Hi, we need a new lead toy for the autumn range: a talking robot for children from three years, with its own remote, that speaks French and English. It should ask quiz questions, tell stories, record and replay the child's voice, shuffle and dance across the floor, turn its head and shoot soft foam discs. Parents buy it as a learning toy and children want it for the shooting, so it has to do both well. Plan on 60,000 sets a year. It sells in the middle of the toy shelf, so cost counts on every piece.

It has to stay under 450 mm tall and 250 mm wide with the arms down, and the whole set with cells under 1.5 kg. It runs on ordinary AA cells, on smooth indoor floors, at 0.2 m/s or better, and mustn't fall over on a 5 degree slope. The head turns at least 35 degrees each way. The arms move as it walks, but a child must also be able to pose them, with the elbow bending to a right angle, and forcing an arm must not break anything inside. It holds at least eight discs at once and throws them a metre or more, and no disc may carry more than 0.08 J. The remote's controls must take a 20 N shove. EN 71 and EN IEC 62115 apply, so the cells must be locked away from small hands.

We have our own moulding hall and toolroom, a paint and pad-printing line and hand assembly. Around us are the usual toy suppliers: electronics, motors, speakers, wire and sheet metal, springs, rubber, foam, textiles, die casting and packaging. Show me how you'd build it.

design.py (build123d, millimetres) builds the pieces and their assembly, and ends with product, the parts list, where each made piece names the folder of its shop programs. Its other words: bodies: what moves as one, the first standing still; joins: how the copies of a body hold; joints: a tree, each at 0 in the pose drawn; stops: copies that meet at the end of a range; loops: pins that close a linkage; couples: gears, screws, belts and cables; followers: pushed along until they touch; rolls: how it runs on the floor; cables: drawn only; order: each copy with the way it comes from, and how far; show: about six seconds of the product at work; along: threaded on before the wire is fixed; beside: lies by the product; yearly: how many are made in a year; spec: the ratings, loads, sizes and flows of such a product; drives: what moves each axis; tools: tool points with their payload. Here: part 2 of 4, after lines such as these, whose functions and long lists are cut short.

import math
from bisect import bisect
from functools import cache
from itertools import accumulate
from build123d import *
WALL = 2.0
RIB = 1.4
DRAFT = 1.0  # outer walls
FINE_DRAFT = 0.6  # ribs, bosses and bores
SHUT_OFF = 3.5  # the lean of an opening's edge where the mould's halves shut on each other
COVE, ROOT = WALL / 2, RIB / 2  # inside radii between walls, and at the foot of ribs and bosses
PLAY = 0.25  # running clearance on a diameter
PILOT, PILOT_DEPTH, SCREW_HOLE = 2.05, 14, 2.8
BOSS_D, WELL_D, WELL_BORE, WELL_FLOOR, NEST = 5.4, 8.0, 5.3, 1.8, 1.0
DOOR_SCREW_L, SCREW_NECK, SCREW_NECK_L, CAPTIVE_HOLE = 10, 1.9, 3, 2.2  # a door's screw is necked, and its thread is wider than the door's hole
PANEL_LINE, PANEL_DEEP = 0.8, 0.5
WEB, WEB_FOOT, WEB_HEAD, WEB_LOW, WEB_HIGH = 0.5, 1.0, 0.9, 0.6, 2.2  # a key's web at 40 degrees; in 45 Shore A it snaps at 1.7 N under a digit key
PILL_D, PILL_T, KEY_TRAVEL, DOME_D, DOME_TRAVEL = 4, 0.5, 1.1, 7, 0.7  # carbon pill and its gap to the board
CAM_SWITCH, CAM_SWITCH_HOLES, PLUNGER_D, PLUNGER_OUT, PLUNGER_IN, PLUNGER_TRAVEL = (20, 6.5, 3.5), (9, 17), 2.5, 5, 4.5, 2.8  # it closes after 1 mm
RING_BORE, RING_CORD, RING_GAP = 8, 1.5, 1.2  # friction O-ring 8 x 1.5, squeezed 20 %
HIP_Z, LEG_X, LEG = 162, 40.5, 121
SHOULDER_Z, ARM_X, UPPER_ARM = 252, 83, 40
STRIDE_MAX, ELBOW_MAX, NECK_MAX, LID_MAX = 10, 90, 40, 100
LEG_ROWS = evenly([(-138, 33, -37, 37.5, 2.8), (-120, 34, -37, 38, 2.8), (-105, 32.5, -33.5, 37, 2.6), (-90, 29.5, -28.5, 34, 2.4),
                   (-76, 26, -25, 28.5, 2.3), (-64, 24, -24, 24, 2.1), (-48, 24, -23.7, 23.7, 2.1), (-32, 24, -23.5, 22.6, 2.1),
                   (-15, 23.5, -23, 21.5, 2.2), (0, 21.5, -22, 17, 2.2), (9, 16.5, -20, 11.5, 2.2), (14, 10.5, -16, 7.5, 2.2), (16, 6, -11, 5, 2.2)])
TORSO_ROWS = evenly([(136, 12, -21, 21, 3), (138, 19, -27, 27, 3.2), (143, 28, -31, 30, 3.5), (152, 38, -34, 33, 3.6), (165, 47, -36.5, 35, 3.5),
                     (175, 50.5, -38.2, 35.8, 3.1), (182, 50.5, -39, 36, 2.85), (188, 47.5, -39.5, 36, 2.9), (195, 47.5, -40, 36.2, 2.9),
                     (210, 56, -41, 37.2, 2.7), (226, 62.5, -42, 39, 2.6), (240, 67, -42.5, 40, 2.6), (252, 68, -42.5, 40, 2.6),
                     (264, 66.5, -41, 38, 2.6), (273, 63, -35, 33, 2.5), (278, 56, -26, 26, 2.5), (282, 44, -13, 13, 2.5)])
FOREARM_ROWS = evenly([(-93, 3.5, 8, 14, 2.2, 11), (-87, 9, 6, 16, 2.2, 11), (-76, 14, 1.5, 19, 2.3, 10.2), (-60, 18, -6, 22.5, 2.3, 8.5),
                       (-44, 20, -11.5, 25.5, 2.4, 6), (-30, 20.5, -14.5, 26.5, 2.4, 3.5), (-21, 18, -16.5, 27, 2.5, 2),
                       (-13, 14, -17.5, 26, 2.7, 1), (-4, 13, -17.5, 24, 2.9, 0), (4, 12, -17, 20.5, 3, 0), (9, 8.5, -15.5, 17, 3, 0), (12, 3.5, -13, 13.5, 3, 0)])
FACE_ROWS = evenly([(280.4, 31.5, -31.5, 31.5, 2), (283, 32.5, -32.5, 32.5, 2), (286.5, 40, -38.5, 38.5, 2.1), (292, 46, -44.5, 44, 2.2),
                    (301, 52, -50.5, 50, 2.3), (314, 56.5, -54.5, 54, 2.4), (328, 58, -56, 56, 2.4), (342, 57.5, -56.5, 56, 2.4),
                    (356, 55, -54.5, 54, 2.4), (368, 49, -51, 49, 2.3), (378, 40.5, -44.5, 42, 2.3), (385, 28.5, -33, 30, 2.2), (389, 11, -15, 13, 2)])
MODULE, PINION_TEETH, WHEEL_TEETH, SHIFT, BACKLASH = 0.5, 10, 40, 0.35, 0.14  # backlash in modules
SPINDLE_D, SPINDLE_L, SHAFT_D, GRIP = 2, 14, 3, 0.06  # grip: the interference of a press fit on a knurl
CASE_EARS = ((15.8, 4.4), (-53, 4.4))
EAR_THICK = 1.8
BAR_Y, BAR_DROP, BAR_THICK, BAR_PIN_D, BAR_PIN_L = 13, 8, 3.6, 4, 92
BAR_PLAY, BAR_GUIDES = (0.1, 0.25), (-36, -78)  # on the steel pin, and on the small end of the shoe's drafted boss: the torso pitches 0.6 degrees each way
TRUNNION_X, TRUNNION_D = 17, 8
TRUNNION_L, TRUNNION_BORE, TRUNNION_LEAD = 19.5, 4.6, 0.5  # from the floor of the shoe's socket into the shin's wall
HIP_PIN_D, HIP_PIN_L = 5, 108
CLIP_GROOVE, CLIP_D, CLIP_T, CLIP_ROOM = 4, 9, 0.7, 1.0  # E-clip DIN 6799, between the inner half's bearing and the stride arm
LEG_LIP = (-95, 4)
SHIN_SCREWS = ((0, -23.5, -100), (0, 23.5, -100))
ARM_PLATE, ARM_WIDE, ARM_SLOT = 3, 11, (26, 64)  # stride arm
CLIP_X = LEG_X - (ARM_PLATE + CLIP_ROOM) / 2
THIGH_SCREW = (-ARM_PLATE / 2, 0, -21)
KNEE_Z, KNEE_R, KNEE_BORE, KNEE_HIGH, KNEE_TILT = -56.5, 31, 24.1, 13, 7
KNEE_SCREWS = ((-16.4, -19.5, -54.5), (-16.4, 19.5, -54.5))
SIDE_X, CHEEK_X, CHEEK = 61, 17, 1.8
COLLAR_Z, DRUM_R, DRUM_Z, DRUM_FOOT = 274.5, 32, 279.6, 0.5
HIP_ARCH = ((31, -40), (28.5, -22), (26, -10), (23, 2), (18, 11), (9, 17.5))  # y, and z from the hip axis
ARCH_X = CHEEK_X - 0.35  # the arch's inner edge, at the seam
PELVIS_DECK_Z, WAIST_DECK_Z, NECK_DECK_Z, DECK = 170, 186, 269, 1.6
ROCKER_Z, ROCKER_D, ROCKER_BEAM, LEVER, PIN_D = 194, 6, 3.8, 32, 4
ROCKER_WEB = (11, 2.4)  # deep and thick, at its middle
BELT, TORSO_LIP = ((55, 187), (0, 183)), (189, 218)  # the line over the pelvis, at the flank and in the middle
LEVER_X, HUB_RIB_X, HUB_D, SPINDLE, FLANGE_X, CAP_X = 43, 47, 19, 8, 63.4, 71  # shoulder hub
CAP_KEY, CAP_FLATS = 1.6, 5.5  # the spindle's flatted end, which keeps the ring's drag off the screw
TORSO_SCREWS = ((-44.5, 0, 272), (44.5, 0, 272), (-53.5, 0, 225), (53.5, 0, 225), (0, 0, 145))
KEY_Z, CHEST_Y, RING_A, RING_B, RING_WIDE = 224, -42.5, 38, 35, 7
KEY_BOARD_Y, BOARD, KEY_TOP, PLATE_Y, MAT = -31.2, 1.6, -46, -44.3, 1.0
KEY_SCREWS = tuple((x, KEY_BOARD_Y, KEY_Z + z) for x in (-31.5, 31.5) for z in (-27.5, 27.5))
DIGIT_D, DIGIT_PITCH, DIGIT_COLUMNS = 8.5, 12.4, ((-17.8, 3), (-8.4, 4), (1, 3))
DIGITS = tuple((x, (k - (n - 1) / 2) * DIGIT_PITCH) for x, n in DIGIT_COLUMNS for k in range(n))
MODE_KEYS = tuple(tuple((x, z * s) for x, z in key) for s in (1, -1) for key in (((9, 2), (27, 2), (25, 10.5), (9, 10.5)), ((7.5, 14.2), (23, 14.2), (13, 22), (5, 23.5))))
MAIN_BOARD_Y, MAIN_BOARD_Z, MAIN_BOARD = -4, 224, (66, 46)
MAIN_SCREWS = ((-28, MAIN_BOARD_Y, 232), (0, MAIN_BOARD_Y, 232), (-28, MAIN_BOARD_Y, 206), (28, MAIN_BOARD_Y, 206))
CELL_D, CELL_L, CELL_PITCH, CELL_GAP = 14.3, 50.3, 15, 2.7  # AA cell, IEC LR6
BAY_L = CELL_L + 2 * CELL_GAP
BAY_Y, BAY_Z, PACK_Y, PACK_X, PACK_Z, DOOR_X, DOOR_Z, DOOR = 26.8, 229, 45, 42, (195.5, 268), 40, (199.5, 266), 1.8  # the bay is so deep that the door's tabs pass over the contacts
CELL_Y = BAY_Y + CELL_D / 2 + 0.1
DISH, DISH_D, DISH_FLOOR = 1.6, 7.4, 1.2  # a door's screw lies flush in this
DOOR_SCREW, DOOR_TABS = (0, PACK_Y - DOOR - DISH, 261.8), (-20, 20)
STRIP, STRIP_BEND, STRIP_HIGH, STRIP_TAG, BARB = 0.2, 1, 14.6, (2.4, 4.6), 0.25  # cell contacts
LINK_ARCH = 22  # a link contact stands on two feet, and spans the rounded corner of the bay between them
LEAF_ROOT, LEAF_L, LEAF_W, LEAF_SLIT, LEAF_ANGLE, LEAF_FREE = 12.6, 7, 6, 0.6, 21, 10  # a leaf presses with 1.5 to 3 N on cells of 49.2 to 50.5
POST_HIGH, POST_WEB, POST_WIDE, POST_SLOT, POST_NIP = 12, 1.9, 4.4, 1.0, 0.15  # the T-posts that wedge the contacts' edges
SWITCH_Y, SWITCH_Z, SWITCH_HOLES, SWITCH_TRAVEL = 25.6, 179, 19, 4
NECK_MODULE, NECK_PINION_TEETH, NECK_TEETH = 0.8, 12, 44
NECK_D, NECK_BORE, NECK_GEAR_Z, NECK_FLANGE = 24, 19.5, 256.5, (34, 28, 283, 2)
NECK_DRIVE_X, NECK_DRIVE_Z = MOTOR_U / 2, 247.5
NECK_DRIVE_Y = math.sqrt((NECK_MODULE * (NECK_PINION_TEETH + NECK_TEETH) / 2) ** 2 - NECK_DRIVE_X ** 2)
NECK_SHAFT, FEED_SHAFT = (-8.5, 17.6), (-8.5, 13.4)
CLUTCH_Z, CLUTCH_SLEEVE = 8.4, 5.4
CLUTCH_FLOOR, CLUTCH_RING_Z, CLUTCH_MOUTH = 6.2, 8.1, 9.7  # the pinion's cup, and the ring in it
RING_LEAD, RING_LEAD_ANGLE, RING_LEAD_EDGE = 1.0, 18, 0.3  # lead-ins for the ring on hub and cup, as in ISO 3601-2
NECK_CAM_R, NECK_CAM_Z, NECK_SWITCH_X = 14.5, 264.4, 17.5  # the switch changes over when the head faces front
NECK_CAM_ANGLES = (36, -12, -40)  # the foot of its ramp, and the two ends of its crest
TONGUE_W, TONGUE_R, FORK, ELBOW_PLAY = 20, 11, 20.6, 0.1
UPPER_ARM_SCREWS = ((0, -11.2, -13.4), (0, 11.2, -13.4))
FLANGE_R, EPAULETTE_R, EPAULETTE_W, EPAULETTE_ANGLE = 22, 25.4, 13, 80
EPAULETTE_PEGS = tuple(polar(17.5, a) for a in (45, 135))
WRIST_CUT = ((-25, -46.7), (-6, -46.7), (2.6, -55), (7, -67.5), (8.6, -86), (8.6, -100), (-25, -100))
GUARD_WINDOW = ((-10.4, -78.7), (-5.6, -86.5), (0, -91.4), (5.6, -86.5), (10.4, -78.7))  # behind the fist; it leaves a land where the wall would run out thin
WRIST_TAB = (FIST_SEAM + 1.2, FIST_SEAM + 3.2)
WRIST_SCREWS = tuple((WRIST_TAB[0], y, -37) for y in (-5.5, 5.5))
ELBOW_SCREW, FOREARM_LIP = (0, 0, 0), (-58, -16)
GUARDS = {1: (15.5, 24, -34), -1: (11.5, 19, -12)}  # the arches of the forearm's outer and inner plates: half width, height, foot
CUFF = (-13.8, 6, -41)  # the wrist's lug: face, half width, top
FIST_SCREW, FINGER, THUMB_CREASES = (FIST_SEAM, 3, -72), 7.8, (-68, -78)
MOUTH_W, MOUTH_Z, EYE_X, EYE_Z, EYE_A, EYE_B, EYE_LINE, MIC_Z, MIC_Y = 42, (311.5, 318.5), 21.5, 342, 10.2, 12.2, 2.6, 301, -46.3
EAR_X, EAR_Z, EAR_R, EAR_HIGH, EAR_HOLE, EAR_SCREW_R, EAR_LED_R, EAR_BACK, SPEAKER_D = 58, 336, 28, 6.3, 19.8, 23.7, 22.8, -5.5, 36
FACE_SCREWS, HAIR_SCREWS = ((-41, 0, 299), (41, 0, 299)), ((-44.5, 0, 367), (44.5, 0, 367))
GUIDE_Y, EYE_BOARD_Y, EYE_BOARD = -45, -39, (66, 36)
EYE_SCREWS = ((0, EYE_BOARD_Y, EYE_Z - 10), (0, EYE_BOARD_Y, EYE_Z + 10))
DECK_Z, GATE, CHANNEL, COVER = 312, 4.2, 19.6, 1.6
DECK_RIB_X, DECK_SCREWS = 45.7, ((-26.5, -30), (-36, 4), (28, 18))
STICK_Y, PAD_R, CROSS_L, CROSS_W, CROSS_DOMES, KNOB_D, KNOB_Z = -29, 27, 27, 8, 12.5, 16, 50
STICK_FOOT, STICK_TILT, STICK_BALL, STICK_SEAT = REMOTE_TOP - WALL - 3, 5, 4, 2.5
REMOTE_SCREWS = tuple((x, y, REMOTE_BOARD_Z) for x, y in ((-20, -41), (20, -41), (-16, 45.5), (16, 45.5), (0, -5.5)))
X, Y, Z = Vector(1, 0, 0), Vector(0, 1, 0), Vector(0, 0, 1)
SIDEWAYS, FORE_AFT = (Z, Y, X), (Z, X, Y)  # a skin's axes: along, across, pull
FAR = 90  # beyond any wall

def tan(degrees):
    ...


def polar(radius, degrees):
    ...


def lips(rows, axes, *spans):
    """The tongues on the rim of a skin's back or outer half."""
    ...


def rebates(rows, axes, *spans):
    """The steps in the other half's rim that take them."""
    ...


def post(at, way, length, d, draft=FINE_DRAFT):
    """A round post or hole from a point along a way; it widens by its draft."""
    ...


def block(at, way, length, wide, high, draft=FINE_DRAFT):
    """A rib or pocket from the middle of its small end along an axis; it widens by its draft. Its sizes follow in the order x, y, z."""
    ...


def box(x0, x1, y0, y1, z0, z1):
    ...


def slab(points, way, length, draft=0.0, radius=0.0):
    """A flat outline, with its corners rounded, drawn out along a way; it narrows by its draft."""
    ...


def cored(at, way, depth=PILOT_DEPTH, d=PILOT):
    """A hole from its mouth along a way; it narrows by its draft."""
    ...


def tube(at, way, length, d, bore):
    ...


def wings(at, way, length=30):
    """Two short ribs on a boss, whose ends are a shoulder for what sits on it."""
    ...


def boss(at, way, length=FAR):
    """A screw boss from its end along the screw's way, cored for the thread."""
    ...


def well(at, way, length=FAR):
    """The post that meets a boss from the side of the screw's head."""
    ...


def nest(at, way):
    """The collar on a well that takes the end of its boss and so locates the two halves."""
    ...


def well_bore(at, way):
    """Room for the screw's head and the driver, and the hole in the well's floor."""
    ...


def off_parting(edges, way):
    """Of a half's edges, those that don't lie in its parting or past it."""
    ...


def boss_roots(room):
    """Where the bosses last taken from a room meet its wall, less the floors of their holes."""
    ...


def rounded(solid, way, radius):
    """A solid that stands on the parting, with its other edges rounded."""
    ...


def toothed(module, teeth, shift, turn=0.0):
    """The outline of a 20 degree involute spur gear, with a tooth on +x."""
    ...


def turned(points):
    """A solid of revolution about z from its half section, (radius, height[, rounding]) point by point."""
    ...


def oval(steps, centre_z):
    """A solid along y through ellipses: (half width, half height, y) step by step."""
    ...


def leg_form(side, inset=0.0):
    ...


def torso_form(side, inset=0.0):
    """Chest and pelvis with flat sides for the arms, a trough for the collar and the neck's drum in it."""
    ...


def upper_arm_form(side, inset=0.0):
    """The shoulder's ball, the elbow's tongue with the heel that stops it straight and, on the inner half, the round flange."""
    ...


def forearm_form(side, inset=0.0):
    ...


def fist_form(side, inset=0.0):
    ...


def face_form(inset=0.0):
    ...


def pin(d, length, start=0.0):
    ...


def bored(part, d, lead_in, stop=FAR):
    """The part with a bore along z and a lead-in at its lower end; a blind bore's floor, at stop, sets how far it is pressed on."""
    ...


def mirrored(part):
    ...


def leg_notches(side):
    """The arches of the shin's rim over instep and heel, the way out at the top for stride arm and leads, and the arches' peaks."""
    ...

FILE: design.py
def arc_slot(x, length, r0, r1, a0, a1):
    """A slot along x between two radii and two angles, which count from +y toward +z."""
    def spot(r, a):
        return Vector(x, *polar(r, a))

    edges = [Edge.make_three_point_arc(spot(r, a0), spot(r, (a0 + a1) / 2), spot(r, a1)) for r in (r0, r1)] + [Edge.make_line(spot(r0, a), spot(r1, a)) for a in (a0, a1)]
    return Solid.extrude(Face(Wire(edges)), X * length)


def stride_slots():
    """The bar pin passes through one of these; its ends stop the stride."""
    r, a = math.hypot(BAR_Y, BAR_DROP), math.degrees(math.atan2(-BAR_DROP, BAR_Y))
    half = STRIDE_MAX + math.degrees(math.asin((BAR_PIN_D / 2 + 0.02) / r))
    return [arc_slot(-30, 26, r - BAR_PIN_D / 2 - 0.4, r + BAR_PIN_D / 2 + 0.4, middle - half, middle + half) for middle in (a, 180 - a)]


def leg_half(side):
    way, screws = X * side, (*SHIN_SCREWS, THIGH_SCREW)
    with BuildPart() as trunnion:  # the ankle's pivot; its end holds the shoe sideways
        add(tube((side * TRUNNION_X, 0, -LEG), way, TRUNNION_L, TRUNNION_D, TRUNNION_BORE))
        chamfer(trunnion.faces().sort_by(Axis((0, 0, 0), way))[0].outer_wire().edges(), TRUNNION_LEAD)
    with BuildPart() as room:
        add(leg_form(side, WALL))
        add([(boss if side > 0 else well)(p, X) for p in screws], mode=Mode.SUBTRACT)
        add(tube(way * (ARM_PLATE / 2 + CLIP_ROOM * (side < 0)), way, 30, HIP_PIN_D + 4, HIP_PIN_D + PLAY + (0.1 if side > 0 else 0.3)), mode=Mode.SUBTRACT)
        add([block((side * (BAR_THICK / 2 + 0.3), y, z), way, 36, RIB, 14) for y in (-BAR_Y, BAR_Y) for z in BAR_GUIDES], mode=Mode.SUBTRACT)  # guides of the bar
        if side > 0:
            add(wings(Vector(THIGH_SCREW) + X * ARM_PLATE, X), mode=Mode.SUBTRACT)
            add([block((BAR_PIN_L / 2 - LEG_X + 0.2, y, -BAR_DROP), X, 30, RIB, 7) for y in (-BAR_Y, BAR_Y)], mode=Mode.SUBTRACT)  # these keep the bar pin in
        else:
            add([post((-BAR_THICK / 2 - 3.5, y, z), way, 20, BOSS_D) for _, y, z in KNEE_SCREWS], mode=Mode.SUBTRACT)
    with BuildPart() as half:
        add(leg_form(side))
        add(room.part, mode=Mode.SUBTRACT)
        add(leg_notches(side), mode=Mode.SUBTRACT)
        add(trunnion.part)
        if side > 0:
            add([boss(THIGH_SCREW, X, 3), *lips(LEG_ROWS, SIDEWAYS, LEG_LIP)])
            add([post((0, y, 2), X, 30, 9, 0) - post((0, y, 2), X, 30, 7.4, 0) - leg_form(side, 0.5) for y in (-11, 11)], mode=Mode.SUBTRACT)  # round panel lines on the hip
        else:
            add(rebates(LEG_ROWS, SIDEWAYS, LEG_LIP), mode=Mode.SUBTRACT)
            add([*(nest(p, X) for p in SHIN_SCREWS), post((CHEEK_X - 0.2 - LEG_X, 0, 0), X, 3.5, HIP_PIN_D + 4.6, 0), *(post(p, X, 8, BOSS_D) for p in KNEE_SCREWS)])
            add([*(well_bore(p, X) for p in screws), *stride_slots(), cored((-ARM_PLATE / 2, 0, 0), -X, 30, HIP_PIN_D + PLAY + 0.3)], mode=Mode.SUBTRACT)
            add([cored((x - 1, y, z), X, 9) for x, y, z in KNEE_SCREWS], mode=Mode.SUBTRACT)
    return half.part


def make_leg_outer():
    return leg_half(1)


def make_leg_inner():
    return leg_half(-1)


def knee_slice(z, r):
    """A circle about the leg's axis, in a plane that drops toward the outside."""
    return Wire.make_ellipse(r / math.cos(math.radians(KNEE_TILT)), r, Plane((0, 0, KNEE_Z + z), x_dir=(1, 0, -tan(KNEE_TILT)), z_dir=(tan(KNEE_TILT), 0, 1)))


def make_knee_ring():
    h = KNEE_HIGH / 2
    with BuildPart() as groove:
        add(Solid.make_loft([knee_slice(-h - 1, KNEE_R - 2.9), knee_slice(h - 2.6, KNEE_R - 3.1)], ruled=True))
        add(post((0, 0, KNEE_Z - 12), Z, 24, 2 * KNEE_BORE + 3.2, DRAFT), mode=Mode.SUBTRACT)
        add([block((x - 3, y, KNEE_Z - 12), Z, 24, 16, 8.4) for x, y, _ in KNEE_SCREWS], mode=Mode.SUBTRACT)
    with BuildPart() as ring:
        for s in (1, -1):
            add(Solid.make_loft([knee_slice(s * z, KNEE_R - less) for z, less in ((0, 0), (2.5, 0.3), (4.8, 1.2), (h, 2.8 + 1.2 * (s > 0) - 0.9 * (s < 0)))]))
        add([post((0, 0, KNEE_Z + 12), -Z, 24, 2 * KNEE_BORE, DRAFT), groove.part], mode=Mode.SUBTRACT)
        add([block((x + 6.1, y, z + BOSS_D / 2 + 0.15), -Z, 14, 12.2, BOSS_D + 0.3) for x, y, z in KNEE_SCREWS], mode=Mode.SUBTRACT)  # keyways for the leg's bosses
        add([well_bore(p, X) for p in KNEE_SCREWS], mode=Mode.SUBTRACT)
    return ring.part


def make_leg_bar():
    """Its upper eye is the origin."""
    with BuildPart() as bar:
        with BuildSketch(Plane.YZ):
            with Locations((0, -LEG / 2)):
                Rectangle(6.5, LEG)
            Circle(BAR_PIN_D / 2 + 2.6)
            with Locations((0, -LEG)):
                Circle(5.2)
        extrude(amount=BAR_THICK / 2, both=True, taper=DRAFT)
        add([post((-3, 0, z), X, 6, d + play, 0) for z, d, play in zip((0, -LEG), (BAR_PIN_D, BOSS_D), BAR_PLAY)], mode=Mode.SUBTRACT)
    return bar.part


def make_stride_arm():
    with BuildPart() as arm:
        low, high = THIGH_SCREW[2] - ARM_WIDE / 2, ARM_SLOT[1] + 3.5
        with BuildSketch(Plane.YZ):
            with Locations((0, (low + high) / 2)):
                SlotOverall(high - low, ARM_WIDE, rotation=90)
            with Locations((0, sum(ARM_SLOT) / 2)):
                SlotOverall(ARM_SLOT[1] - ARM_SLOT[0], PIN_D + 0.2, rotation=90, mode=Mode.SUBTRACT)
            Circle((HIP_PIN_D + PLAY) / 2, mode=Mode.SUBTRACT)
            with Locations((0, THIGH_SCREW[2])):
                Circle(BOSS_D / 2 + 0.1, mode=Mode.SUBTRACT)
        extrude(amount=ARM_PLATE / 2, both=True)
    return arm.part


HIP_GROOVES = tuple((HIP_PIN_L / 2 + x - CLIP_T / 2 - 0.05, HIP_PIN_L / 2 + x + CLIP_T / 2 + 0.05) for x in (-CLIP_X, CLIP_X))


def make_hip_pin():
    with BuildPart() as rod:
        add(pin(HIP_PIN_D, HIP_PIN_L))
        add([turned([(CLIP_GROOVE / 2, a), (HIP_PIN_D, a), (HIP_PIN_D, b), (CLIP_GROOVE / 2, b)]) for a, b in HIP_GROOVES], mode=Mode.SUBTRACT)
    return rod.part


def make_bar_pin():
    return pin(BAR_PIN_D, BAR_PIN_L)


def make_rocker():
    """It turns about z; a ball at each end lies in a stride arm's slot. A flat web stiffens its beam, which keeps the torso over the feet."""
    with BuildPart() as rocker:
        foot, collar, end = WAIST_DECK_Z + DECK / 2 + 0.5, PELVIS_DECK_Z - DECK / 2 - 0.5, LEG_X - ARM_PLATE / 2 - 1.4
        add(post((0, 0, collar), Z, ROCKER_Z + 2 - collar, ROCKER_D - 0.1, 0))
        flutes = ((PELVIS_DECK_Z + 1.5, WAIST_DECK_Z - 1.5), (foot, ROCKER_Z + 2))  # the pivot is round only at its two journals
        add([box(s * 1.3, s * 4, t * 1.3, t * 4, *heights) for s in (1, -1) for t in (1, -1) for heights in flutes], mode=Mode.SUBTRACT)
        with BuildSketch(Plane.XZ):
            Polygon((-end, ROCKER_Z - 2.2), (-7, ROCKER_Z - 3.5), (-5, foot), (5, foot), (7, ROCKER_Z - 3.5), (end, ROCKER_Z - 2.2), (end, ROCKER_Z + 2.2),
                    (0, ROCKER_Z + 4), (-end, ROCKER_Z + 2.2), align=None)
        extrude(amount=ROCKER_BEAM / 2, both=True)
        deep, thick = ROCKER_WEB
        plan = [(s * x, t * y, ROCKER_Z - thick) for s, t in ((1, 1), (-1, 1), (-1, -1), (1, -1)) for x, y in ((end - 3, ROCKER_BEAM / 2 - 0.1), (end / 2, deep * 0.4), (4, deep / 2))[::s * t]]
        add([slab(plan, Z, 2 * thick) & block((0, s * deep / 2, ROCKER_Z), Y * -s, deep / 2, 2 * end, thick) for s in (1, -1)])
        add([post((0, 0, collar), -Z, 1.6, ROCKER_D + 2, 0), post((-LEG_X, 0, ROCKER_Z), X, 2 * LEG_X, 3, 0)])
        with Locations(*(Location((x, 0, ROCKER_Z), (0, 90, 0)) for x in (-LEG_X - 0.1, LEG_X + 0.1))):
            Sphere(PIN_D / 2)
    return rocker.part


# ---- Torso
def hip_arches(side):
    """The openings over the thighs; crown and inner edge lean away from the seam."""
    (shoulder, top), deep = HIP_ARCH[-1], 40
    arch = [*((-y, z) for y, z in HIP_ARCH), (0, top + shoulder * tan(SHUT_OFF)), *HIP_ARCH[::-1]]
    middle = ARCH_X + deep * tan(SHUT_OFF) + FAR / 2
    return [slab([(0, y, HIP_Z + z) for y, z in arch], X * s, FAR, 0, 3) & block((s * middle, side * deep, HIP_Z), Y * -side, deep + 0.5, FAR, FAR, SHUT_OFF) for s in (1, -1)]


def torso_notches(side):
    """Half-round seats at the parting for the shoulder hubs, with lead-ins, and for the neck; and the arches over the thighs."""
    lead_ins = [block((s * (HUB_RIB_X + 10), 2, SHOULDER_Z), -Y, 2, 24, HUB_D - 0.1, 20) for s in (1, -1)]
    return [*(post((s * (HUB_RIB_X - 3), 0, SHOULDER_Z), X * s, 30, HUB_D + PLAY + 0.3, 0) for s in (1, -1)), *lead_ins,
            post((0, 0, NECK_DECK_Z - 3), Z, 30, NECK_D + PLAY, 0), *hip_arches(side)]


def torso_outside(side):
    """A half's outer form, with the foot of the neck's drum rounded."""
    form = torso_form(side)
    foot = [e for e in off_parting(form.edges(), Y * side) if e.length > DRUM_R and e.center().Z < COLLAR_Z and (e.center() - Z * COLLAR_Z).length < DRUM_R + 1]
    return form.fillet(DRUM_FOOT, foot)


def torso_room(side):
    """The inside of a half, less the cheeks that carry the hip pin, the decks that carry rocker and neck, and the inner bearings of the shoulder hubs."""
    way = Y * side
    cheeks = [block((s * (CHEEK_X - CHEEK / 2 - 0.45), 0, WAIST_DECK_Z - 27), way, 45, CHEEK, 54) for s in (1, -1)]
    pelvis, waist, neck = (block((0, 0, z), way, 45, wide, DECK) for z, wide in ((PELVIS_DECK_Z, 2 * CHEEK_X - 3), (WAIST_DECK_Z, 110), (NECK_DECK_Z, 44)))
    bearings = [block((s * (HUB_RIB_X + DECK / 2), 0, SHOULDER_Z - 1), way, 45, DECK, 28) for s in (1, -1)]
    with BuildPart() as room:
        add(torso_form(side, WALL))
        fillet(off_parting(room.faces().sort_by(Axis.Z)[-1].edges(), way), COVE)  # under the top of the neck's drum
        fillet([e for e in off_parting(room.edges(), way) if abs(e.center().X) > DRUM_R + 8], COVE)  # round the arms' flats, and under the shoulders' crests
        for ribs, radius in (([*cheeks, pelvis, waist], COVE), ([neck, *bearings], ROOT)):
            add(ribs, mode=Mode.SUBTRACT)
            fillet(off_parting(room.edges(Select.NEW), way), radius)
    return room.part


def torso_seats(side):
    """Seats of hip pin and rocker, and the slots of the waist deck for stride arms and leads."""
    way = Y * side
    seats = [post((-CHEEK_X - 1, 0, HIP_Z), X, 2 * CHEEK_X + 2, HIP_PIN_D, 0), post((0, 0, PELVIS_DECK_Z - 2), Z, 22, ROCKER_D + 0.15, 0)]
    seats += [block(way * 11.5 + (s * LEG_X, 0, WAIST_DECK_Z), -way, 12, ARM_PLATE + 0.4, 4) for s in (1, -1)]
    seats += [block(way * 2 + (s * LEG_X, 0, WAIST_DECK_Z), -way, 2.5, ARM_PLATE + 0.4, 4, 20) for s in (1, -1)]  # lead-ins
    return seats + [block(way * 17 + (s * (LEG_X - 9 if side < 0 else 8), 0, WAIST_DECK_Z), -way, 18, 5, 4) for s in (1, -1)]


def ring_window():
    return oval([(RING_A + 0.15, RING_B + 0.15, CHEST_Y + 5), (RING_A + 0.3, RING_B + 0.3, CHEST_Y - 3)], KEY_Z)


def belt_line(side):
    """The crease that parts chest and pelvis."""
    (x, flank), (_, middle) = BELT
    arcs = [Edge.make_three_point_arc((-x, -side, flank + dz), (0, -side, middle + dz), (x, -side, flank + dz)) for dz in (0, -PANEL_LINE)]
    band = Face(Wire([*arcs, *(Edge.make_line((s * x, -side, flank), (s * x, -side, flank - PANEL_LINE)) for s in (1, -1))]))
    return Solid.extrude(band, Y * side * 50) - torso_form(side, PANEL_DEEP)


def make_torso_front():
    stop = (NECK_D / 2 + 3.5) * math.sin(math.radians(NECK_MAX)) + 2.5 * math.cos(math.radians(NECK_MAX)) + 0.1
    inside = torso_room(-1)
    with BuildPart() as room:
        add(inside)
        add([boss(p, -Y) for p in (*TORSO_SCREWS, *KEY_SCREWS)], mode=Mode.SUBTRACT)
        fillet(boss_roots(room), ROOT)
        add([block((s * (stop + 1.2), -7, NECK_DECK_Z + 2), -Y, 40, 2.2, 5) for s in (1, -1)], mode=Mode.SUBTRACT)  # the neck's hard stops
    with BuildPart() as front:
        add(torso_outside(-1))
        add(room.part, mode=Mode.SUBTRACT)
        add([block((s * (CHEEK_X - CHEEK / 2 - 0.45), BAR_Y - BAR_PIN_D / 2, HIP_Z - BAR_DROP), -Y, BAR_Y - 1, CHEEK - 0.3, BAR_PIN_D - 0.3) for s in (1, -1)])  # fingers hold the bar pin in its slots
        add([*torso_notches(-1), *torso_seats(-1), ring_window(), belt_line(-1), *rebates(TORSO_ROWS, FORE_AFT, TORSO_LIP)], mode=Mode.SUBTRACT)
    return front.part


# A bay's contacts, as (place in cell pitches, end, cells that it spans)
ROBOT_CONTACTS = tuple((end * x, end, cells) for x, cells in ((-0.5, 2), (1.5, 2), (-2, 1)) for end in (1, -1))
REMOTE_CONTACTS = ((0, -1, 2), (0.5, 1, 1), (-0.5, 1, 1))


def bay_pocket(cells, contacts):
    """The room for cells side by side, with its floor on y = 0 and open toward +y, less the dividers and the T-posts between the contacts."""
    standing = [block(((k - cells / 2) * CELL_PITCH, 3.4, 0), -Y, 4, 1.2, 36) for k in range(1, cells)]
    for x, end in sorted({((x + s * span / 2) * CELL_PITCH, end) for x, end, span in contacts for s in (1, -1)}):
        standing += [block((x, POST_HIGH, end * (BAY_L / 2 - POST_SLOT / 2)), -Y, POST_HIGH + 1, POST_WEB, POST_SLOT + 1, 0.5),
                     block((x, POST_HIGH, end * (BAY_L / 2 - POST_SLOT - 0.6)), -Y, POST_HIGH + 1, POST_WIDE, 1, 0.5),
                     slab([(x - POST_WIDE / 2, y, end * (BAY_L / 2 - gap)) for y, gap in ((-1, POST_NIP), (2.5, POST_NIP), (8, POST_SLOT + 0.3), (-1, POST_SLOT + 0.3))], X, POST_WIDE)]
    pocket = block((0, 0, 0), Y, 20, cells * CELL_PITCH + 0.4, BAY_L)
    floor, half = pocket.edges().group_by(Axis.Y)[0], LINK_ARCH / 2 - 0.3
    coved = pocket.fillet(ROOT, floor.filter_by(Axis.X))
    standing += [box(x * CELL_PITCH - half, x * CELL_PITCH + half, -1, 1, end * (BAY_L / 2 - 1), end * BAY_L) - coved for x, end, span in contacts if span == 2]  # coves under the link contacts
    return pocket.fillet(COVE, floor.filter_by(Axis.Z)) - standing


def tag_slots(contacts):
    """The end contacts' solder tags pass through the bay's floor."""
    return [block((x * CELL_PITCH, 0, end * (BAY_L / 2 - 0.45)), -Y, 3, STRIP_TAG[0] + 0.6, 1, 0) for x, end, span in contacts if span == 1]


def door_recess():
    return slab([(x, PACK_Y + 1, z) for x, z in ((-DOOR_X, DOOR_Z[0]), (DOOR_X, DOOR_Z[0]), (DOOR_X, DOOR_Z[1]), (-DOOR_X, DOOR_Z[1]))], -Y, DOOR + 1, 0, 2)


def tab_pockets():
    return [block((x, PACK_Y - DOOR, DOOR_Z[0] - 1.1), -Y, 22, 9, 2.2) for x in DOOR_TABS]


def pack_pockets(more=0.0):
    """The cell pack is cored from inside, over the bay and under its corners."""
    rooms = ((0, DOOR_SCREW[2] + 0.3, 2 * PACK_X - 4.6, 7), *((s * (PACK_X - 9), DOOR_Z[0] - 1.1, 12, 2.2) for s in (1, -1)))
    return [block((x, PACK_Y - 2 * DOOR + more, z), -Y, 20, wide + 2 * more, high + 2 * more) for x, z, wide, high in rooms]


def tab_notches():
    return [block((x, PACK_Y - DOOR - 3, DOOR_Z[0] + 1.5), Y, 5, 9, 3, 0) for x in DOOR_TABS]


def back_hollows():
    """All that is moulded from outside: the cells' bay, the door's recess and notches, the switch's slot."""
    return [*(room.moved(BAY) for room in (bay_pocket(5, ROBOT_CONTACTS), *tag_slots(ROBOT_CONTACTS))), door_recess(), *tab_notches(), post(DOOR_SCREW, -Y, DOOR_SCREW_L - 0.5, PILOT, 0), post(DOOR_SCREW, Y, 3, DISH_D + 0.4, 0),
            block((0, 32, SWITCH_Z), Y, 8, 4.6 + SWITCH_TRAVEL, 3.8)]


BAY = Pos(0, BAY_Y, BAY_Z)
NECK_DRIVE = Location(Plane((NECK_DRIVE_X, NECK_DRIVE_Y, NECK_DRIVE_Z), x_dir=-X, z_dir=Z))
NECK_DRIVE_SCREWS = tuple((NECK_DRIVE * Pos(x, -EAR_THICK, z)).position for x, z in CASE_EARS)
SWITCH_SCREWS = tuple((s * SWITCH_HOLES / 2, SWITCH_Y, SWITCH_Z) for s in (1, -1))

NECK_SWITCH = Location(Plane((NECK_SWITCH_X, CAM_SWITCH[2], NECK_CAM_Z), x_dir=X, z_dir=-Y))
NECK_SWITCH_SCREWS = tuple((NECK_SWITCH * Pos(x, 0, 0)).position for x in CAM_SWITCH_HOLES)


def make_torso_back():
    pack = [(x, 10, z) for x, z in ((-PACK_X, PACK_Z[0]), (PACK_X, PACK_Z[0]), (PACK_X, PACK_Z[1]), (-PACK_X, PACK_Z[1]))]
    inside, bay = torso_room(1), block((0, BAY_Y - DOOR, BAY_Z), Y, 20, 5 * CELL_PITCH + 3.8, BAY_L + 3.2)
    with BuildPart() as room:
        add(inside)
        add(bay, mode=Mode.SUBTRACT)
        fillet(room.edges(Select.NEW), COVE)
        add([*(well(p, -Y) for p in TORSO_SCREWS), *(boss(p, Y, 32) for p in (*MAIN_SCREWS, *SWITCH_SCREWS)), *(post(p, Y, 14, BOSS_D) for p in NECK_DRIVE_SCREWS)], mode=Mode.SUBTRACT)
        fillet(boss_roots(room), ROOT)
        add([rounded(pocket, Y, ROOT) - bay for pocket in pack_pockets()])
        add(tab_pockets())
        add([post(Vector(DOOR_SCREW) - Y * 11, Y, 11, BOSS_D), post(Vector(DOOR_SCREW) - Y * DISH, Y, 3, DISH_D + 3.6, 0)], mode=Mode.SUBTRACT)
        add(block(Vector(DOOR_SCREW) - (0, 10.9, 2.9), Y, 11, 3, 2), mode=Mode.SUBTRACT)  # ties the door's boss to the bay
        add([*(boss(p, Y, 40) for p in NECK_SWITCH_SCREWS), block(sum(NECK_SWITCH_SCREWS, Y) / 2, Y, 40, 3.4, RIB)], mode=Mode.SUBTRACT)  # a web ties the two bosses
    with BuildPart() as back:
        add(torso_outside(1))
        add(belt_line(1), mode=Mode.SUBTRACT)
        add(slab(pack, Y, PACK_Y - 10, FINE_DRAFT, 4))
        fillet(back.edges(Select.NEW), COVE)
        fillet(back.faces().sort_by(Axis.Y)[-1].edges(), 0.8)
        add(room.part, mode=Mode.SUBTRACT)
        add([*(nest(p, -Y) for p in TORSO_SCREWS), *(boss(p, Y, 6) for p in MAIN_SCREWS), *lips(TORSO_ROWS, FORE_AFT, TORSO_LIP)])
        add([*torso_notches(1), *torso_seats(1), *back_hollows(), *(well_bore(p, -Y) for p in TORSO_SCREWS)], mode=Mode.SUBTRACT)
        add([post(p, Y, 10, PILOT, 0) for p in NECK_DRIVE_SCREWS], mode=Mode.SUBTRACT)
        add([post((-CHEEK_X - 1, BAR_Y, HIP_Z - BAR_DROP), X, 2 * CHEEK_X + 2, BAR_PIN_D, 0), block((0, BAR_Y, HIP_Z - BAR_DROP), -Y, BAR_Y + 1, 2 * CHEEK_X + 1, BAR_PIN_D)], mode=Mode.SUBTRACT)
        add(block((0, 2, HIP_Z - BAR_DROP), -Y, 2.5, 2 * CHEEK_X + 1, BAR_PIN_D, 20), mode=Mode.SUBTRACT)  # lead-in for the bar pin
    return back.part


def make_battery_door():
    with BuildPart() as door:
        with BuildSketch(Plane.XZ.offset(-PACK_Y)):
            with Locations((0, sum(DOOR_Z) / 2)):
                RectangleRounded(2 * DOOR_X - 0.5, DOOR_Z[1] - DOOR_Z[0] - 0.6, 1.8)
        extrude(amount=DOOR)
        add(post(DOOR_SCREW, Y, 2, DISH_D, 0))
        add([post(DOOR_SCREW, Y, 4, CAPTIVE_HOLE, 0), post(Vector(DOOR_SCREW) + Y * DISH_FLOOR, Y, 4, WELL_BORE, 0)], mode=Mode.SUBTRACT)
        add([box(x - 4, x + 4, PACK_Y - DOOR - 1.5, PACK_Y - DOOR - 0.1, DOOR_Z[0] - 1.4, DOOR_Z[0] + 2.6) + box(x - 4, x + 4, PACK_Y - DOOR - 0.5, PACK_Y - 1, DOOR_Z[0] + 0.3, DOOR_Z[0] + 2.6)
             for x in DOOR_TABS])
        crest = CELL_Y + CELL_D / 2 + 0.15
        add([block((0, crest, BAY_Z + z), Y, PACK_Y - DOOR / 2 - crest, 5 * CELL_PITCH - 6, 1.2) for z in (-15, 15)])  # ribs on the cells
        with Locations(*((3.5 * k, PACK_Y, DOOR_Z[0] + 11) for k in range(-3, 4))):
            Box(1.6, 1, 12, mode=Mode.SUBTRACT)  # grip
    return door.part


LEAF_BEND = math.radians(LEAF_ANGLE) * (STRIP_BEND + STRIP / 2)  # the length of strip in a leaf's bend


def leaf_places(cells):
    return [(k - (cells - 1) / 2) * CELL_PITCH for k in range(cells)]


def contact_outline(cells):
    """A contact's plate, standing on the bay's floor at y = 0: a barb on each edge; a solder tag for a single cell, or an arch for two."""
    half, (tag, tail) = (cells * CELL_PITCH - POST_WEB - 0.3) / 2, STRIP_TAG
    edge = [(half - 0.6, 0), (half, 0.6), (half, 2), (half + BARB, 4), (half, 4.3), (half, STRIP_HIGH - 0.6), (half - 0.6, STRIP_HIGH)]
    edge = [(tag / 2, -tail), (tag / 2, 0), *edge] if cells == 1 else [(LINK_ARCH / 2, COVE), (LINK_ARCH / 2 + COVE / 2, 0), *edge]
    return [(s * x, y) for s in (1, -1) for x, y in edge[::s]]


def leaf_slit(x):
    """The U that frees a leaf, in the flat."""
    top, tip, half = LEAF_ROOT + 0.2, LEAF_ROOT - LEAF_BEND - LEAF_L, LEAF_W / 2
    side = [(half, tip), (half, top), (half + LEAF_SLIT, top), (half + LEAF_SLIT, tip - LEAF_SLIT)]
    return [(x + s * a, y) for s in (1, -1) for a, y in side[::s]]


def contact(cells):
    """A plate of spring strip with its back on z = 0, and a leaf for each cell that slopes in from the bay's mouth."""
    radii, centre = (STRIP_BEND, STRIP_BEND + STRIP), Vector(LEAF_ROOT, STRIP_BEND + STRIP)
    starts, middles, ends = ([centre + Vector(*polar(r, -90 - a)) for r in radii] for a in (0, LEAF_ANGLE / 2, LEAF_ANGLE))
    tips = [end + Vector(*polar(LEAF_L, 180 - LEAF_ANGLE)) for end in ends]
    with BuildPart() as strip:
        with BuildSketch():
            Polygon(*contact_outline(cells), align=None)
            for x in leaf_places(cells):
                Polygon(*leaf_slit(x), align=None, mode=Mode.SUBTRACT)
                with Locations((x, LEAF_ROOT)):
                    Rectangle(LEAF_W + LEAF_SLIT, LEAF_BEND + LEAF_L + LEAF_SLIT / 2, align=(Align.CENTER, Align.MAX), mode=Mode.SUBTRACT)
        extrude(amount=STRIP)
        for x in leaf_places(cells):
            with BuildSketch(Plane.YZ.offset(x)):
                with BuildLine():
                    for arc in zip(starts, middles, ends):
                        ThreePointArc(*arc)
                    Line(*starts)
                    Polyline(ends[0], *tips, ends[1])
                make_face()
            extrude(amount=LEAF_W / 2, both=True)
    return strip.part


def make_link_contact():
    return contact(2)


def make_end_contact():
    return contact(1)


def make_light_ring():
    a, b, back = RING_A, RING_B, CHEST_Y + WALL + 0.6
    with BuildPart() as ring:
        add(oval([(a, b, back), (a - 0.1, b - 0.1, CHEST_Y - 0.6), (a - 3.5, b - 3.5, CHEST_Y - 2.6)], KEY_Z))
        add(oval([(a + 1.3, b + 1.3, back + 1.4), (a + 1.3, b + 1.3, back)], KEY_Z))  # flange behind the chest
        add(oval([(a - 1.7, b - 1.7, back + 2), (a - 1.9, b - 1.9, CHEST_Y + 0.6), (a - 4, b - 4, CHEST_Y - 0.6)], KEY_Z), mode=Mode.SUBTRACT)
        add(oval([(a - RING_WIDE, b - RING_WIDE, CHEST_Y), (a - RING_WIDE + 0.1, b - RING_WIDE + 0.1, CHEST_Y - 3)], KEY_Z), mode=Mode.SUBTRACT)
        add([post((x * (a - 0.2), KEY_BOARD_Y, KEY_Z + z * (b - 0.2)), -Y, KEY_BOARD_Y - back - 1, 2.2) for x, z in (polar(1, t) for t in (0, 70, 110, 180, 250, 290))])  # feet on the board
    return ring.part


def key_faces(y, more=0.0):
    """The outlines of the ten digit keys and the four mode keys, facing forward."""
    plane = Plane((0, y, KEY_Z), x_dir=X, z_dir=-Y)
    digits = [Face(Wire.make_circle(DIGIT_D / 2 + more, plane.shift_origin(plane.from_local_coords(p)))) for p in DIGITS]
    modes = [Face(Wire.make_polygon([plane.from_local_coords(p) for p in key])) for key in MODE_KEYS]
    modes = [f.fillet_2d(1.6, f.vertices()) for f in modes]
    modes = [Face(f.outer_wire().offset_2d(more)) if more else f for f in modes]
    return [f if f.normal_at().Y < 0 else -f for f in digits + modes]


KEY_CENTRES = (*DIGITS, *(tuple(sum(v) / 4 for v in zip(*key)) for key in MODE_KEYS))


def make_keypad_plate():
    a, b, ledge = RING_A - RING_WIDE - 0.15, RING_B - RING_WIDE - 0.15, CHEST_Y - 0.55
    with BuildPart() as plate:
        add(oval([(a, b, ledge), (a - 0.1, b - 0.1, PLATE_Y)], KEY_Z))
        add(oval([(a + 1.7, b + 1.7, KEY_BOARD_Y - MAT), (a + 1.4, b + 1.4, ledge)], KEY_Z))  # its wall holds the mat down and stops behind the ring
        add(oval([(a + 0.2, b + 0.2, KEY_BOARD_Y), (a - 0.2, b - 0.2, PLATE_Y + 2.2)], KEY_Z), mode=Mode.SUBTRACT)
        extrude(key_faces(PLATE_Y + 3, 0.25), 4, mode=Mode.SUBTRACT)
    return plate.part


def keys_on_webs(faces, way, high):
    """Silicone keys on thin conical webs that snap over, and the hollows under them; faces(more) gives their outlines on the board."""
    def through(*steps):
        outlines = [[f.moved(Pos(way * up)).outer_wire() for f in faces(more)] for more, up in steps]
        return [Solid.make_loft(list(wires), ruled=True) for wires in zip(*outlines)]

    slope = (WEB_HIGH - WEB_LOW) / (WEB_FOOT + WEB_HEAD)
    neck = WEB_LOW + WEB_FOOT * slope + WEB * math.hypot(1, slope)  # where the web's outer face meets the key
    keys = through(((neck - MAT + 0.05) / slope, MAT - 0.05), (0, neck), (-high * tan(FINE_DRAFT), high))
    keys = [k.fillet(0.7, k.faces().sort_by(Axis((0, 0, 0), way))[-1].edges()) for k in keys]
    return keys, through((WEB_FOOT, 0), (WEB_FOOT, WEB_LOW), (-WEB_HEAD, WEB_HIGH))


def pill_stubs(pills):
    """The stubs under the keys that the pills are moulded onto."""
    return [post((0, 0, PILL_T), Z, WEB_HIGH - PILL_T, PILL_D, 0).moved(place) for place in pills]


CHEST_PILLS = tuple(Location(Plane((x, KEY_BOARD_Y - KEY_TRAVEL, KEY_Z + z), z_dir=-Y)) for x, z in KEY_CENTRES)


def make_key_mat():
    a, b = RING_A - RING_WIDE + 1.6, RING_B - RING_WIDE + 1.6
    keys, hollows = keys_on_webs(lambda more: key_faces(KEY_BOARD_Y, more), -Y, KEY_BOARD_Y - KEY_TOP)
    with BuildPart() as mat:
        add([oval([(a, b, KEY_BOARD_Y), (a, b, KEY_BOARD_Y - MAT)], KEY_Z), *keys])
        add(hollows, mode=Mode.SUBTRACT)
        add(pill_stubs(CHEST_PILLS))
    return mat.part


def board_face(name):
    """A board's outline with its holes, seen from its front, about its middle."""
    with BuildSketch() as face:
        if name == "keypad":
            holes, d = [(x, z - KEY_Z) for x, _, z in KEY_SCREWS], SCREW_HOLE
            Polygon(*[(sx * x, sz * z) for sx, sz in ((1, 1), (-1, 1), (-1, -1), (1, -1)) for x, z in ((39.5, 12), (34.6, 31), (20, 34.5))[::sx * sz]], align=None)
        elif name == "main":
            holes, d = [(x, z - MAIN_BOARD_Z) for x, _, z in MAIN_SCREWS], SCREW_HOLE
            RectangleRounded(*MAIN_BOARD, 2)
        elif name == "eye":
            holes, d = [(x, z - EYE_Z) for x, _, z in EYE_SCREWS], SCREW_HOLE
            RectangleRounded(*EYE_BOARD, 8)
        else:
            holes, d = [(x, y) for x, y, _ in REMOTE_SCREWS], BOSS_D + 0.4
            add(remote_outline(WALL + 0.8))
            with Locations((0, STICK_Y)):
                Circle(STICK_SEAT / 2, mode=Mode.SUBTRACT)
        with Locations(*holes):
            Circle(d / 2, mode=Mode.SUBTRACT)
    return face.sketch


def bare_board(name):
    face = board_face(name)
    with BuildPart() as board:
        extrude(face, BOARD, dir=Z)
    return board.part


def make_keypad_board():
    return bare_board("keypad")


def make_main_board():
    return bare_board("main")


def make_eye_board():
    return bare_board("eye")


def make_remote_board():
    return bare_board("remote")


# ---- Neck
def neck_cam():
    """Over half the neck's turn it holds the switch closed, and over the other half it leaves it open."""
    r, (foot, start, end) = NECK_D / 2 - 0.05, NECK_CAM_ANGLES
    with BuildSketch(Plane.XY.offset(NECK_CAM_Z - 1.5)) as outline:
        with BuildLine():
            ThreePointArc(polar(r, foot), polar((r + NECK_CAM_R) / 2, (foot + start) / 2), polar(NECK_CAM_R, start))
            ThreePointArc(*(polar(NECK_CAM_R, a) for a in (start, (start + end) / 2, end)))
            Polyline(polar(NECK_CAM_R, end), polar(r, end - 30), (0, 0), polar(r, foot))
        make_face()
    return outline.sketch


def make_neck():
    """The hollow journal with its gear and cam, a collar under the torso's deck and one that rides on it, a stop lug, and the flange that the head closes round."""
    (wide, deep, z, thick), cam = NECK_FLANGE, neck_cam()
    r, collar, thrust = NECK_D / 2, NECK_DECK_Z - DECK / 2 - 0.4, NECK_DECK_Z + DECK / 2 + 0.15
    with BuildPart() as neck:
        extrude(Pos(0, 0, NECK_GEAR_Z) * toothed(NECK_MODULE, NECK_TEETH, -SHIFT), 3.8)
        add(turned([(0, NECK_GEAR_Z), (r, NECK_GEAR_Z), (r, collar - 2), (r + 2.6, collar - 1.7), (r + 2.6, collar - 0.1), (r, collar),
                    (r, thrust), (r + 1.3, thrust + 0.03), (r + 1.3, thrust + 1.6), (r, thrust + 1.7), (r, z + 1), (0, z + 1)]))
        extrude(cam, 3.4, dir=Z)
        add(box(-2.5, 2.5, -r - 3.5, -r + 1, NECK_DECK_Z + 1.5, NECK_DECK_Z + 4.3))
        add([block((0, s * deep / 2, z + thick / 2), Y * -s, deep / 2, wide - 0.3, thick - 0.3) for s in (1, -1)])
        add(post((0, 0, NECK_GEAR_Z), Z, 40, NECK_BORE), mode=Mode.SUBTRACT)
    return neck.part


def make_neck_pinion():
    """Free on the clutch hub; the friction ring in its cup drives it, and slips at the stops."""
    cup, flare = RING_BORE / 2 + RING_GAP, RING_LEAD * tan(RING_LEAD_ANGLE)
    with BuildPart() as pinion:
        extrude(toothed(NECK_MODULE, NECK_PINION_TEETH, SHIFT), 4.9)
        add(turned([(0, 4.9), (cup + 1.3, 4.9), (cup + 1.25, CLUTCH_MOUTH), (cup + flare, CLUTCH_MOUTH, RING_LEAD_EDGE),
                    (cup, CLUTCH_MOUTH - RING_LEAD, RING_LEAD_EDGE), (cup, CLUTCH_FLOOR), (0, CLUTCH_FLOOR)]))
    return bored(pinion.part, CLUTCH_SLEEVE + 0.15, 0.2)


def make_clutch_hub():
    with BuildPart() as hub:
        r, seat_r, foot, flange = CLUTCH_SLEEVE / 2, RING_BORE / 2, CLUTCH_FLOOR + 0.15, CLUTCH_MOUTH + 0.15
        add(turned([(0, 0), (r - 0.3, 0), (r - 0.05, 0.3), (r + 0.02, foot), (seat_r - RING_LEAD * tan(RING_LEAD_ANGLE), foot, RING_LEAD_EDGE), (seat_r, foot + RING_LEAD, RING_LEAD_EDGE),
                    (seat_r, flange), (6, flange), (6, flange + 1.2), (0, flange + 1.2)]))
    return bored(hub.part, SHAFT_D - GRIP, 0.3, NECK_SHAFT[1] - CLUTCH_Z)


# ---- Arm
def make_shoulder_hub():
    """About the shoulder axis, at its place along x: lever with its pin, journal, and the spindle that carries the arm."""
    inner, outer = LEVER_X, HUB_RIB_X - 0.5
    with BuildPart() as hub:
        with BuildSketch(Plane.YZ.offset(inner)):
            Circle(HUB_D / 2 + 2)
            Polygon((-7, 0), (-3.6, -LEVER), (3.6, -LEVER), (7, 0), align=None)
            with Locations((0, -LEVER)):
                Circle(3.6)
        extrude(amount=outer - inner, taper=DRAFT)
        add(post((inner, 0, -LEVER), -X, inner - LEG_X + ARM_PLATE / 2 + 0.8, PIN_D, 0))
        add([post((FLANGE_X, 0, 0), -X, FLANGE_X - outer, HUB_D - 0.1), post((CAP_X, 0, 0), -X, CAP_X - FLANGE_X, SPINDLE - 0.1)])
        add(post((CAP_X + CAP_KEY, 0, 0), -X, CAP_KEY, SPINDLE - 0.4) & block((CAP_X + CAP_KEY, 0, 0), -X, CAP_KEY, 10, CAP_FLATS))
        add([post((FLANGE_X - 2.2, 0, 0), -X, 25, HUB_D - 4.5), post((CAP_X + CAP_KEY, 0, 0), -X, 13, PILOT, 0)], mode=Mode.SUBTRACT)
    return hub.part


def make_hub_cap():
    with BuildPart() as cap:
        add(post((0, 0, CAP_KEY + WELL_FLOOR), -Z, CAP_KEY + WELL_FLOOR, 13, DRAFT))
        chamfer(cap.edges().group_by(Axis.Z)[-1], 0.4)
        add(post((0, 0, CAP_KEY), -Z, CAP_KEY, SPINDLE - 0.2) & block((0, 0, CAP_KEY), -Z, CAP_KEY, 10, CAP_FLATS + 0.2), mode=Mode.SUBTRACT)
        Hole(SCREW_HOLE / 2)
    return cap.part


def upper_arm_holes():
    """The inner half's bearing, and the holes for the shoulder cap's pegs."""
    x = FLANGE_X - ARM_X - 1
    return [post((x, 0, 0), X, 10, SPINDLE + 0.15), *(post((x, y, z), X, WALL + 1.5, 2.6, 0) for y, z in EPAULETTE_PEGS)]


def upper_arm_half(side):
    way = X * side
    with BuildPart() as room:
        add(upper_arm_form(side, WALL))
        add([*((boss if side > 0 else well)(p, X) for p in UPPER_ARM_SCREWS), post((0, 0, -UPPER_ARM), way, 12, SPINDLE + 3.6, DRAFT)], mode=Mode.SUBTRACT)
        if side < 0:
            add(post((CAP_X - RING_GAP - ARM_X, 0, 0), way, 10, SPINDLE + 3.8, DRAFT), mode=Mode.SUBTRACT)
    with BuildPart() as half:
        add(upper_arm_form(side))
        add(room.part, mode=Mode.SUBTRACT)
        add(post((0, 0, -UPPER_ARM), way, 12, SPINDLE + 0.05), mode=Mode.SUBTRACT)
        if side < 0:
            add([well(p, X, 2) + nest(p, X) for p in UPPER_ARM_SCREWS])
            add([*upper_arm_holes(), *(well_bore(p, X) for p in UPPER_ARM_SCREWS)], mode=Mode.SUBTRACT)
    return half.part


@cache
def make_left_upper_arm_outer():
    return upper_arm_half(1)


@cache
def make_left_upper_arm_inner():
    return upper_arm_half(-1)


def make_right_upper_arm_outer():
    return mirrored(make_left_upper_arm_outer())


def make_right_upper_arm_inner():
    return mirrored(make_left_upper_arm_inner())


def make_shoulder_cap():
    """About the shoulder axis, which is z here; its web lies on the flange at z = 0."""
    r, web = EPAULETTE_R, 1.5
    with BuildPart() as cap:
        with BuildSketch(Plane.XZ) as section:
            Polygon((14, -web), (r - 0.5, -web), (r, 0.6 - web), (r - 0.7, EPAULETTE_W - web - 0.6), (r - 1.1, EPAULETTE_W - web), (r - 2, EPAULETTE_W - web), (r - 2.3, 0), (14, 0), align=None)
            fillet(section.vertices().sort_by_distance((r - 2.3, 0, 0))[0], ROOT)
        revolve(axis=Axis.Z, revolution_arc=2 * EPAULETTE_ANGLE)
        turn = 90 - EPAULETTE_ANGLE
        add([post((y, z, 0), Z, WALL, 2.5, 0).rotate(Axis.Z, -turn) for y, z in EPAULETTE_PEGS])
    return cap.part


def forearm_notches(side):
    fork = block((side * FORK / 2, 0, 20 - TONGUE_R + 0.06), X * -side, FORK, 60, 40)
    return [fork, slab([(x, -30, z) for x, z in WRIST_CUT], Y, 60)] if side < 0 else [fork]


def guard_line(side):
    """The arched edge of a plate: it rises on the forearm's outside, and hangs from the elbow on its inside."""
    half, high, foot = GUARDS[side]
    with BuildSketch(Plane.YZ.offset(3 + side * 7)) as arch:
        with Locations((0, foot)):
            Ellipse(half, high)
            Ellipse(half - PANEL_LINE, high - PANEL_LINE, mode=Mode.SUBTRACT)
            Rectangle(3 * half, 2 * high, align=(Align.CENTER, Align.MAX if side > 0 else Align.MIN), mode=Mode.SUBTRACT)
    return Solid.extrude(arch.sketch.face(), X * side * 25) - forearm_form(side, PANEL_DEEP)


def forearm_half(side):
    way, floor = X * side, -TONGUE_R - 0.05
    shoulder = TONGUE_W / 2 + (RING_GAP - ELBOW_PLAY if side > 0 else ELBOW_PLAY)  # the friction ring lies between the outer shoulder and the tongue
    with BuildPart() as room:
        add(forearm_form(side, WALL))
        add(block((-side * 3, 0, floor - 0.9), way, 35, 40, 1.3), mode=Mode.SUBTRACT)  # the fork's floor stops the elbow both ways
        fillet([e for e in room.edges(Select.NEW) if e.geom_type != GeomType.LINE and e.center().dot(way) > FORK / 2], ROOT)
        add([post(way * shoulder, way, 20, 10.6), *((boss if side > 0 else well)(p, X) for p in WRIST_SCREWS)], mode=Mode.SUBTRACT)
        if side > 0:
            add([wings((WRIST_TAB[1], y, z), X) for _, y, z in WRIST_SCREWS], mode=Mode.SUBTRACT)
    (face, wide, top), line = CUFF, guard_line(side)
    with BuildPart() as half:
        add(forearm_form(side))
        add(line, mode=Mode.SUBTRACT)
        if side < 0:
            add(slab([(-4, y, z) for y, z in ((-wide, top), (wide, top), (wide, top - 9), (-wide, top - 9))], -X, -4 - face, 3, 2.5))
        add(room.part, mode=Mode.SUBTRACT)
        add(forearm_notches(side), mode=Mode.SUBTRACT)
        add([post(ELBOW_SCREW, way, shoulder + 1, SPINDLE - PLAY), post(way * shoulder, way, 1, 10.4, 0)])  # half of the elbow's pin, and its shoulder
        if side > 0:
            add([boss(p, X, 11) + wings((WRIST_TAB[1], p[1], p[2]), X, 9) for p in WRIST_SCREWS])
            add(lips(FOREARM_ROWS, SIDEWAYS, FOREARM_LIP))
            add(cored(ELBOW_SCREW, X, 20), mode=Mode.SUBTRACT)
        else:
            add([*(well_bore(p, X) for p in (*WRIST_SCREWS, ELBOW_SCREW)), *rebates(FOREARM_ROWS, SIDEWAYS, FOREARM_LIP)], mode=Mode.SUBTRACT)
            add(slab([(0, y, z) for y, z in GUARD_WINDOW], X, 12, 0, 2.5), mode=Mode.SUBTRACT)
    return half.part


def make_forearm_outer():
    return forearm_half(1)


def make_forearm_inner():
    return forearm_half(-1)


def fist_half(side):
    with BuildPart() as room:
        add(fist_form(side, WALL))
        add((boss if side > 0 else well)(FIST_SCREW, X), mode=Mode.SUBTRACT)
    with BuildPart() as grooves:  # between the fingers
        add([box(-30, 30, y - 0.55, y + 0.55, -100, -80 if side > 0 or y >= 0 else -87) for y in (-FINGER, 0, FINGER)])
        if side < 0:  # and across the thumb
            add([box(-30, -14, -13, -2, z - PANEL_LINE / 2, z + PANEL_LINE / 2) for z in THUMB_CREASES])
        add(fist_form(side, 0.8), mode=Mode.SUBTRACT)
    with BuildPart() as half:
        add(fist_form(side))
        add([room.part, grooves.part], mode=Mode.SUBTRACT)
        if side > 0:  # the tab that the forearm's screws hold
            with BuildSketch(Plane.YZ.offset(WRIST_TAB[0])):
                with Locations((0, -40.2)):
                    RectangleRounded(20, 16, 4)
                with Locations(*(p[1:] for p in WRIST_SCREWS)):
                    Circle(BOSS_D / 2 + 0.1, mode=Mode.SUBTRACT)
            extrude(amount=WRIST_TAB[1] - WRIST_TAB[0])
        else:
            add(nest(FIST_SCREW, X))
            add(well_bore(FIST_SCREW, X), mode=Mode.SUBTRACT)
    return half.part


@cache
def make_left_fist_back():
    return fist_half(1)


@cache
def make_left_fist_palm():
    return fist_half(-1)


def make_right_fist_back():
    return mirrored(make_left_fist_back())


def make_right_fist_palm():
    return mirrored(make_left_fist_palm())


# ---- Head
def eye_lines(y, more=0.0):
    """Each eye's two arcs and its bar, facing forward."""
    with BuildSketch(Plane((0, y, EYE_Z), x_dir=X, z_dir=-Y)) as lines:
        with Locations((-EYE_X, 0), (EYE_X, 0)):
            Ellipse(EYE_A + more, EYE_B + more)
            Ellipse(EYE_A - EYE_LINE - more, EYE_B - EYE_LINE - more, mode=Mode.SUBTRACT)
            Rectangle(3 * EYE_A, 2.4 - 2 * more, mode=Mode.SUBTRACT)
            Rectangle(11.6 + 2 * more, 3.2 + 2 * more)
    return lines.sketch.faces()


def eye_prisms(more):
    """The eyes' outlines drawn forward from the guide's plate, with draft."""
    return [Solid.make_loft([a.outer_wire(), min(eye_ends(more), key=lambda b: (b.center() - a.center()).length).outer_wire()], ruled=True) for a in eye_starts(more)]


@cache
def eye_starts(more):
    return eye_lines(GUIDE_Y + 0.5, more + 0.15)


@cache
def eye_ends(more):
    return eye_lines(GUIDE_Y - 14, more - 0.05)


def head_ribs(side):
    """Ribs that hold the neck's flange down and square, and notched ones that take the launcher deck's ears."""
    wide, _, z, thick = NECK_FLANGE
    way = Y * side
    ribs = [block((s * x, 0, height), way, 60, RIB, high) for s in (1, -1) for x, height, high in ((wide / 2 + 0.85, z - 0.3, 4), (wide / 2 - 4.5, z + thick + 2.6, 5))]
    return ribs + [block((s * DECK_RIB_X, 0, DECK_Z - 0.5), way, 60, RIB, 10) - block(way * 5.1 + (s * DECK_RIB_X, 0, DECK_Z - 1), -way, 6, 4, 2.1) for s in (1, -1)]


def neck_hole():
    return post((0, 0, FACE_ROWS[0][0] - 2), Z, 5, NECK_D + 0.1, 0)


def face_notches():
    """Under the hair the face is cut away round the ears and the crown."""
    return [neck_hole(), *(post((s * 48, 0, EAR_Z), X * s, 20, 2 * EAR_R, 0) for s in (1, -1)), block((0, -24, 385), Y, 30, 120, 22, SHUT_OFF)]


def face_windows():
    mouth = block((0, -44, sum(MOUTH_Z) / 2), -Y, 16, MOUTH_W - 0.2, MOUTH_Z[1] - MOUTH_Z[0] - 0.2)
    corners = [block((s * 52, 2, 373), -Y, 60, 23, 24) for s in (1, -1)]
    return [mouth, post((0, MIC_Y, MIC_Z), -Y, 10, 2.2, 0), *corners]


def make_face_shell():
    eyes = eye_prisms(0.1)
    with BuildPart() as room:
        add(face_form(WALL))
        add([*head_ribs(-1), *(boss(p, -Y) for p in (*FACE_SCREWS, *EYE_SCREWS))], mode=Mode.SUBTRACT)
        add([wings((x, GUIDE_Y, z), -Y, 20) for x, _, z in EYE_SCREWS], mode=Mode.SUBTRACT)  # shoulders for the eye guide
        add(post((0, MIC_Y + 2.8, MIC_Z), -Y, 12, 8.6) - post((0, MIC_Y, MIC_Z), Y, 3, 6.1, 0), mode=Mode.SUBTRACT)
    with BuildPart() as face:
        add(face_form())
        add(room.part, mode=Mode.SUBTRACT)
        add([*face_notches(), *face_windows(), *eyes], mode=Mode.SUBTRACT)
    return face.part


def make_eye_guide():
    eyes = eye_prisms(0.0)
    with BuildPart() as guide:
        add(eyes)
        add(face_form().moved(Pos(0, -0.2, 0)), mode=Mode.INTERSECT)
        with BuildSketch(Plane((0, GUIDE_Y + 1.6, EYE_Z), x_dir=X, z_dir=-Y)):
            SlotOverall(2 * (EYE_X + EYE_A) + 3, 2 * EYE_B + 5)
        extrude(amount=1.6)
        fillet(guide.edges(Select.NEW), 0.6)
        add([post(p, -Y, EYE_BOARD_Y - GUIDE_Y - 1, WELL_D) for p in EYE_SCREWS])
        add([post(p, -Y, 8, BOSS_D + 0.2) for p in EYE_SCREWS], mode=Mode.SUBTRACT)
    return guide.part
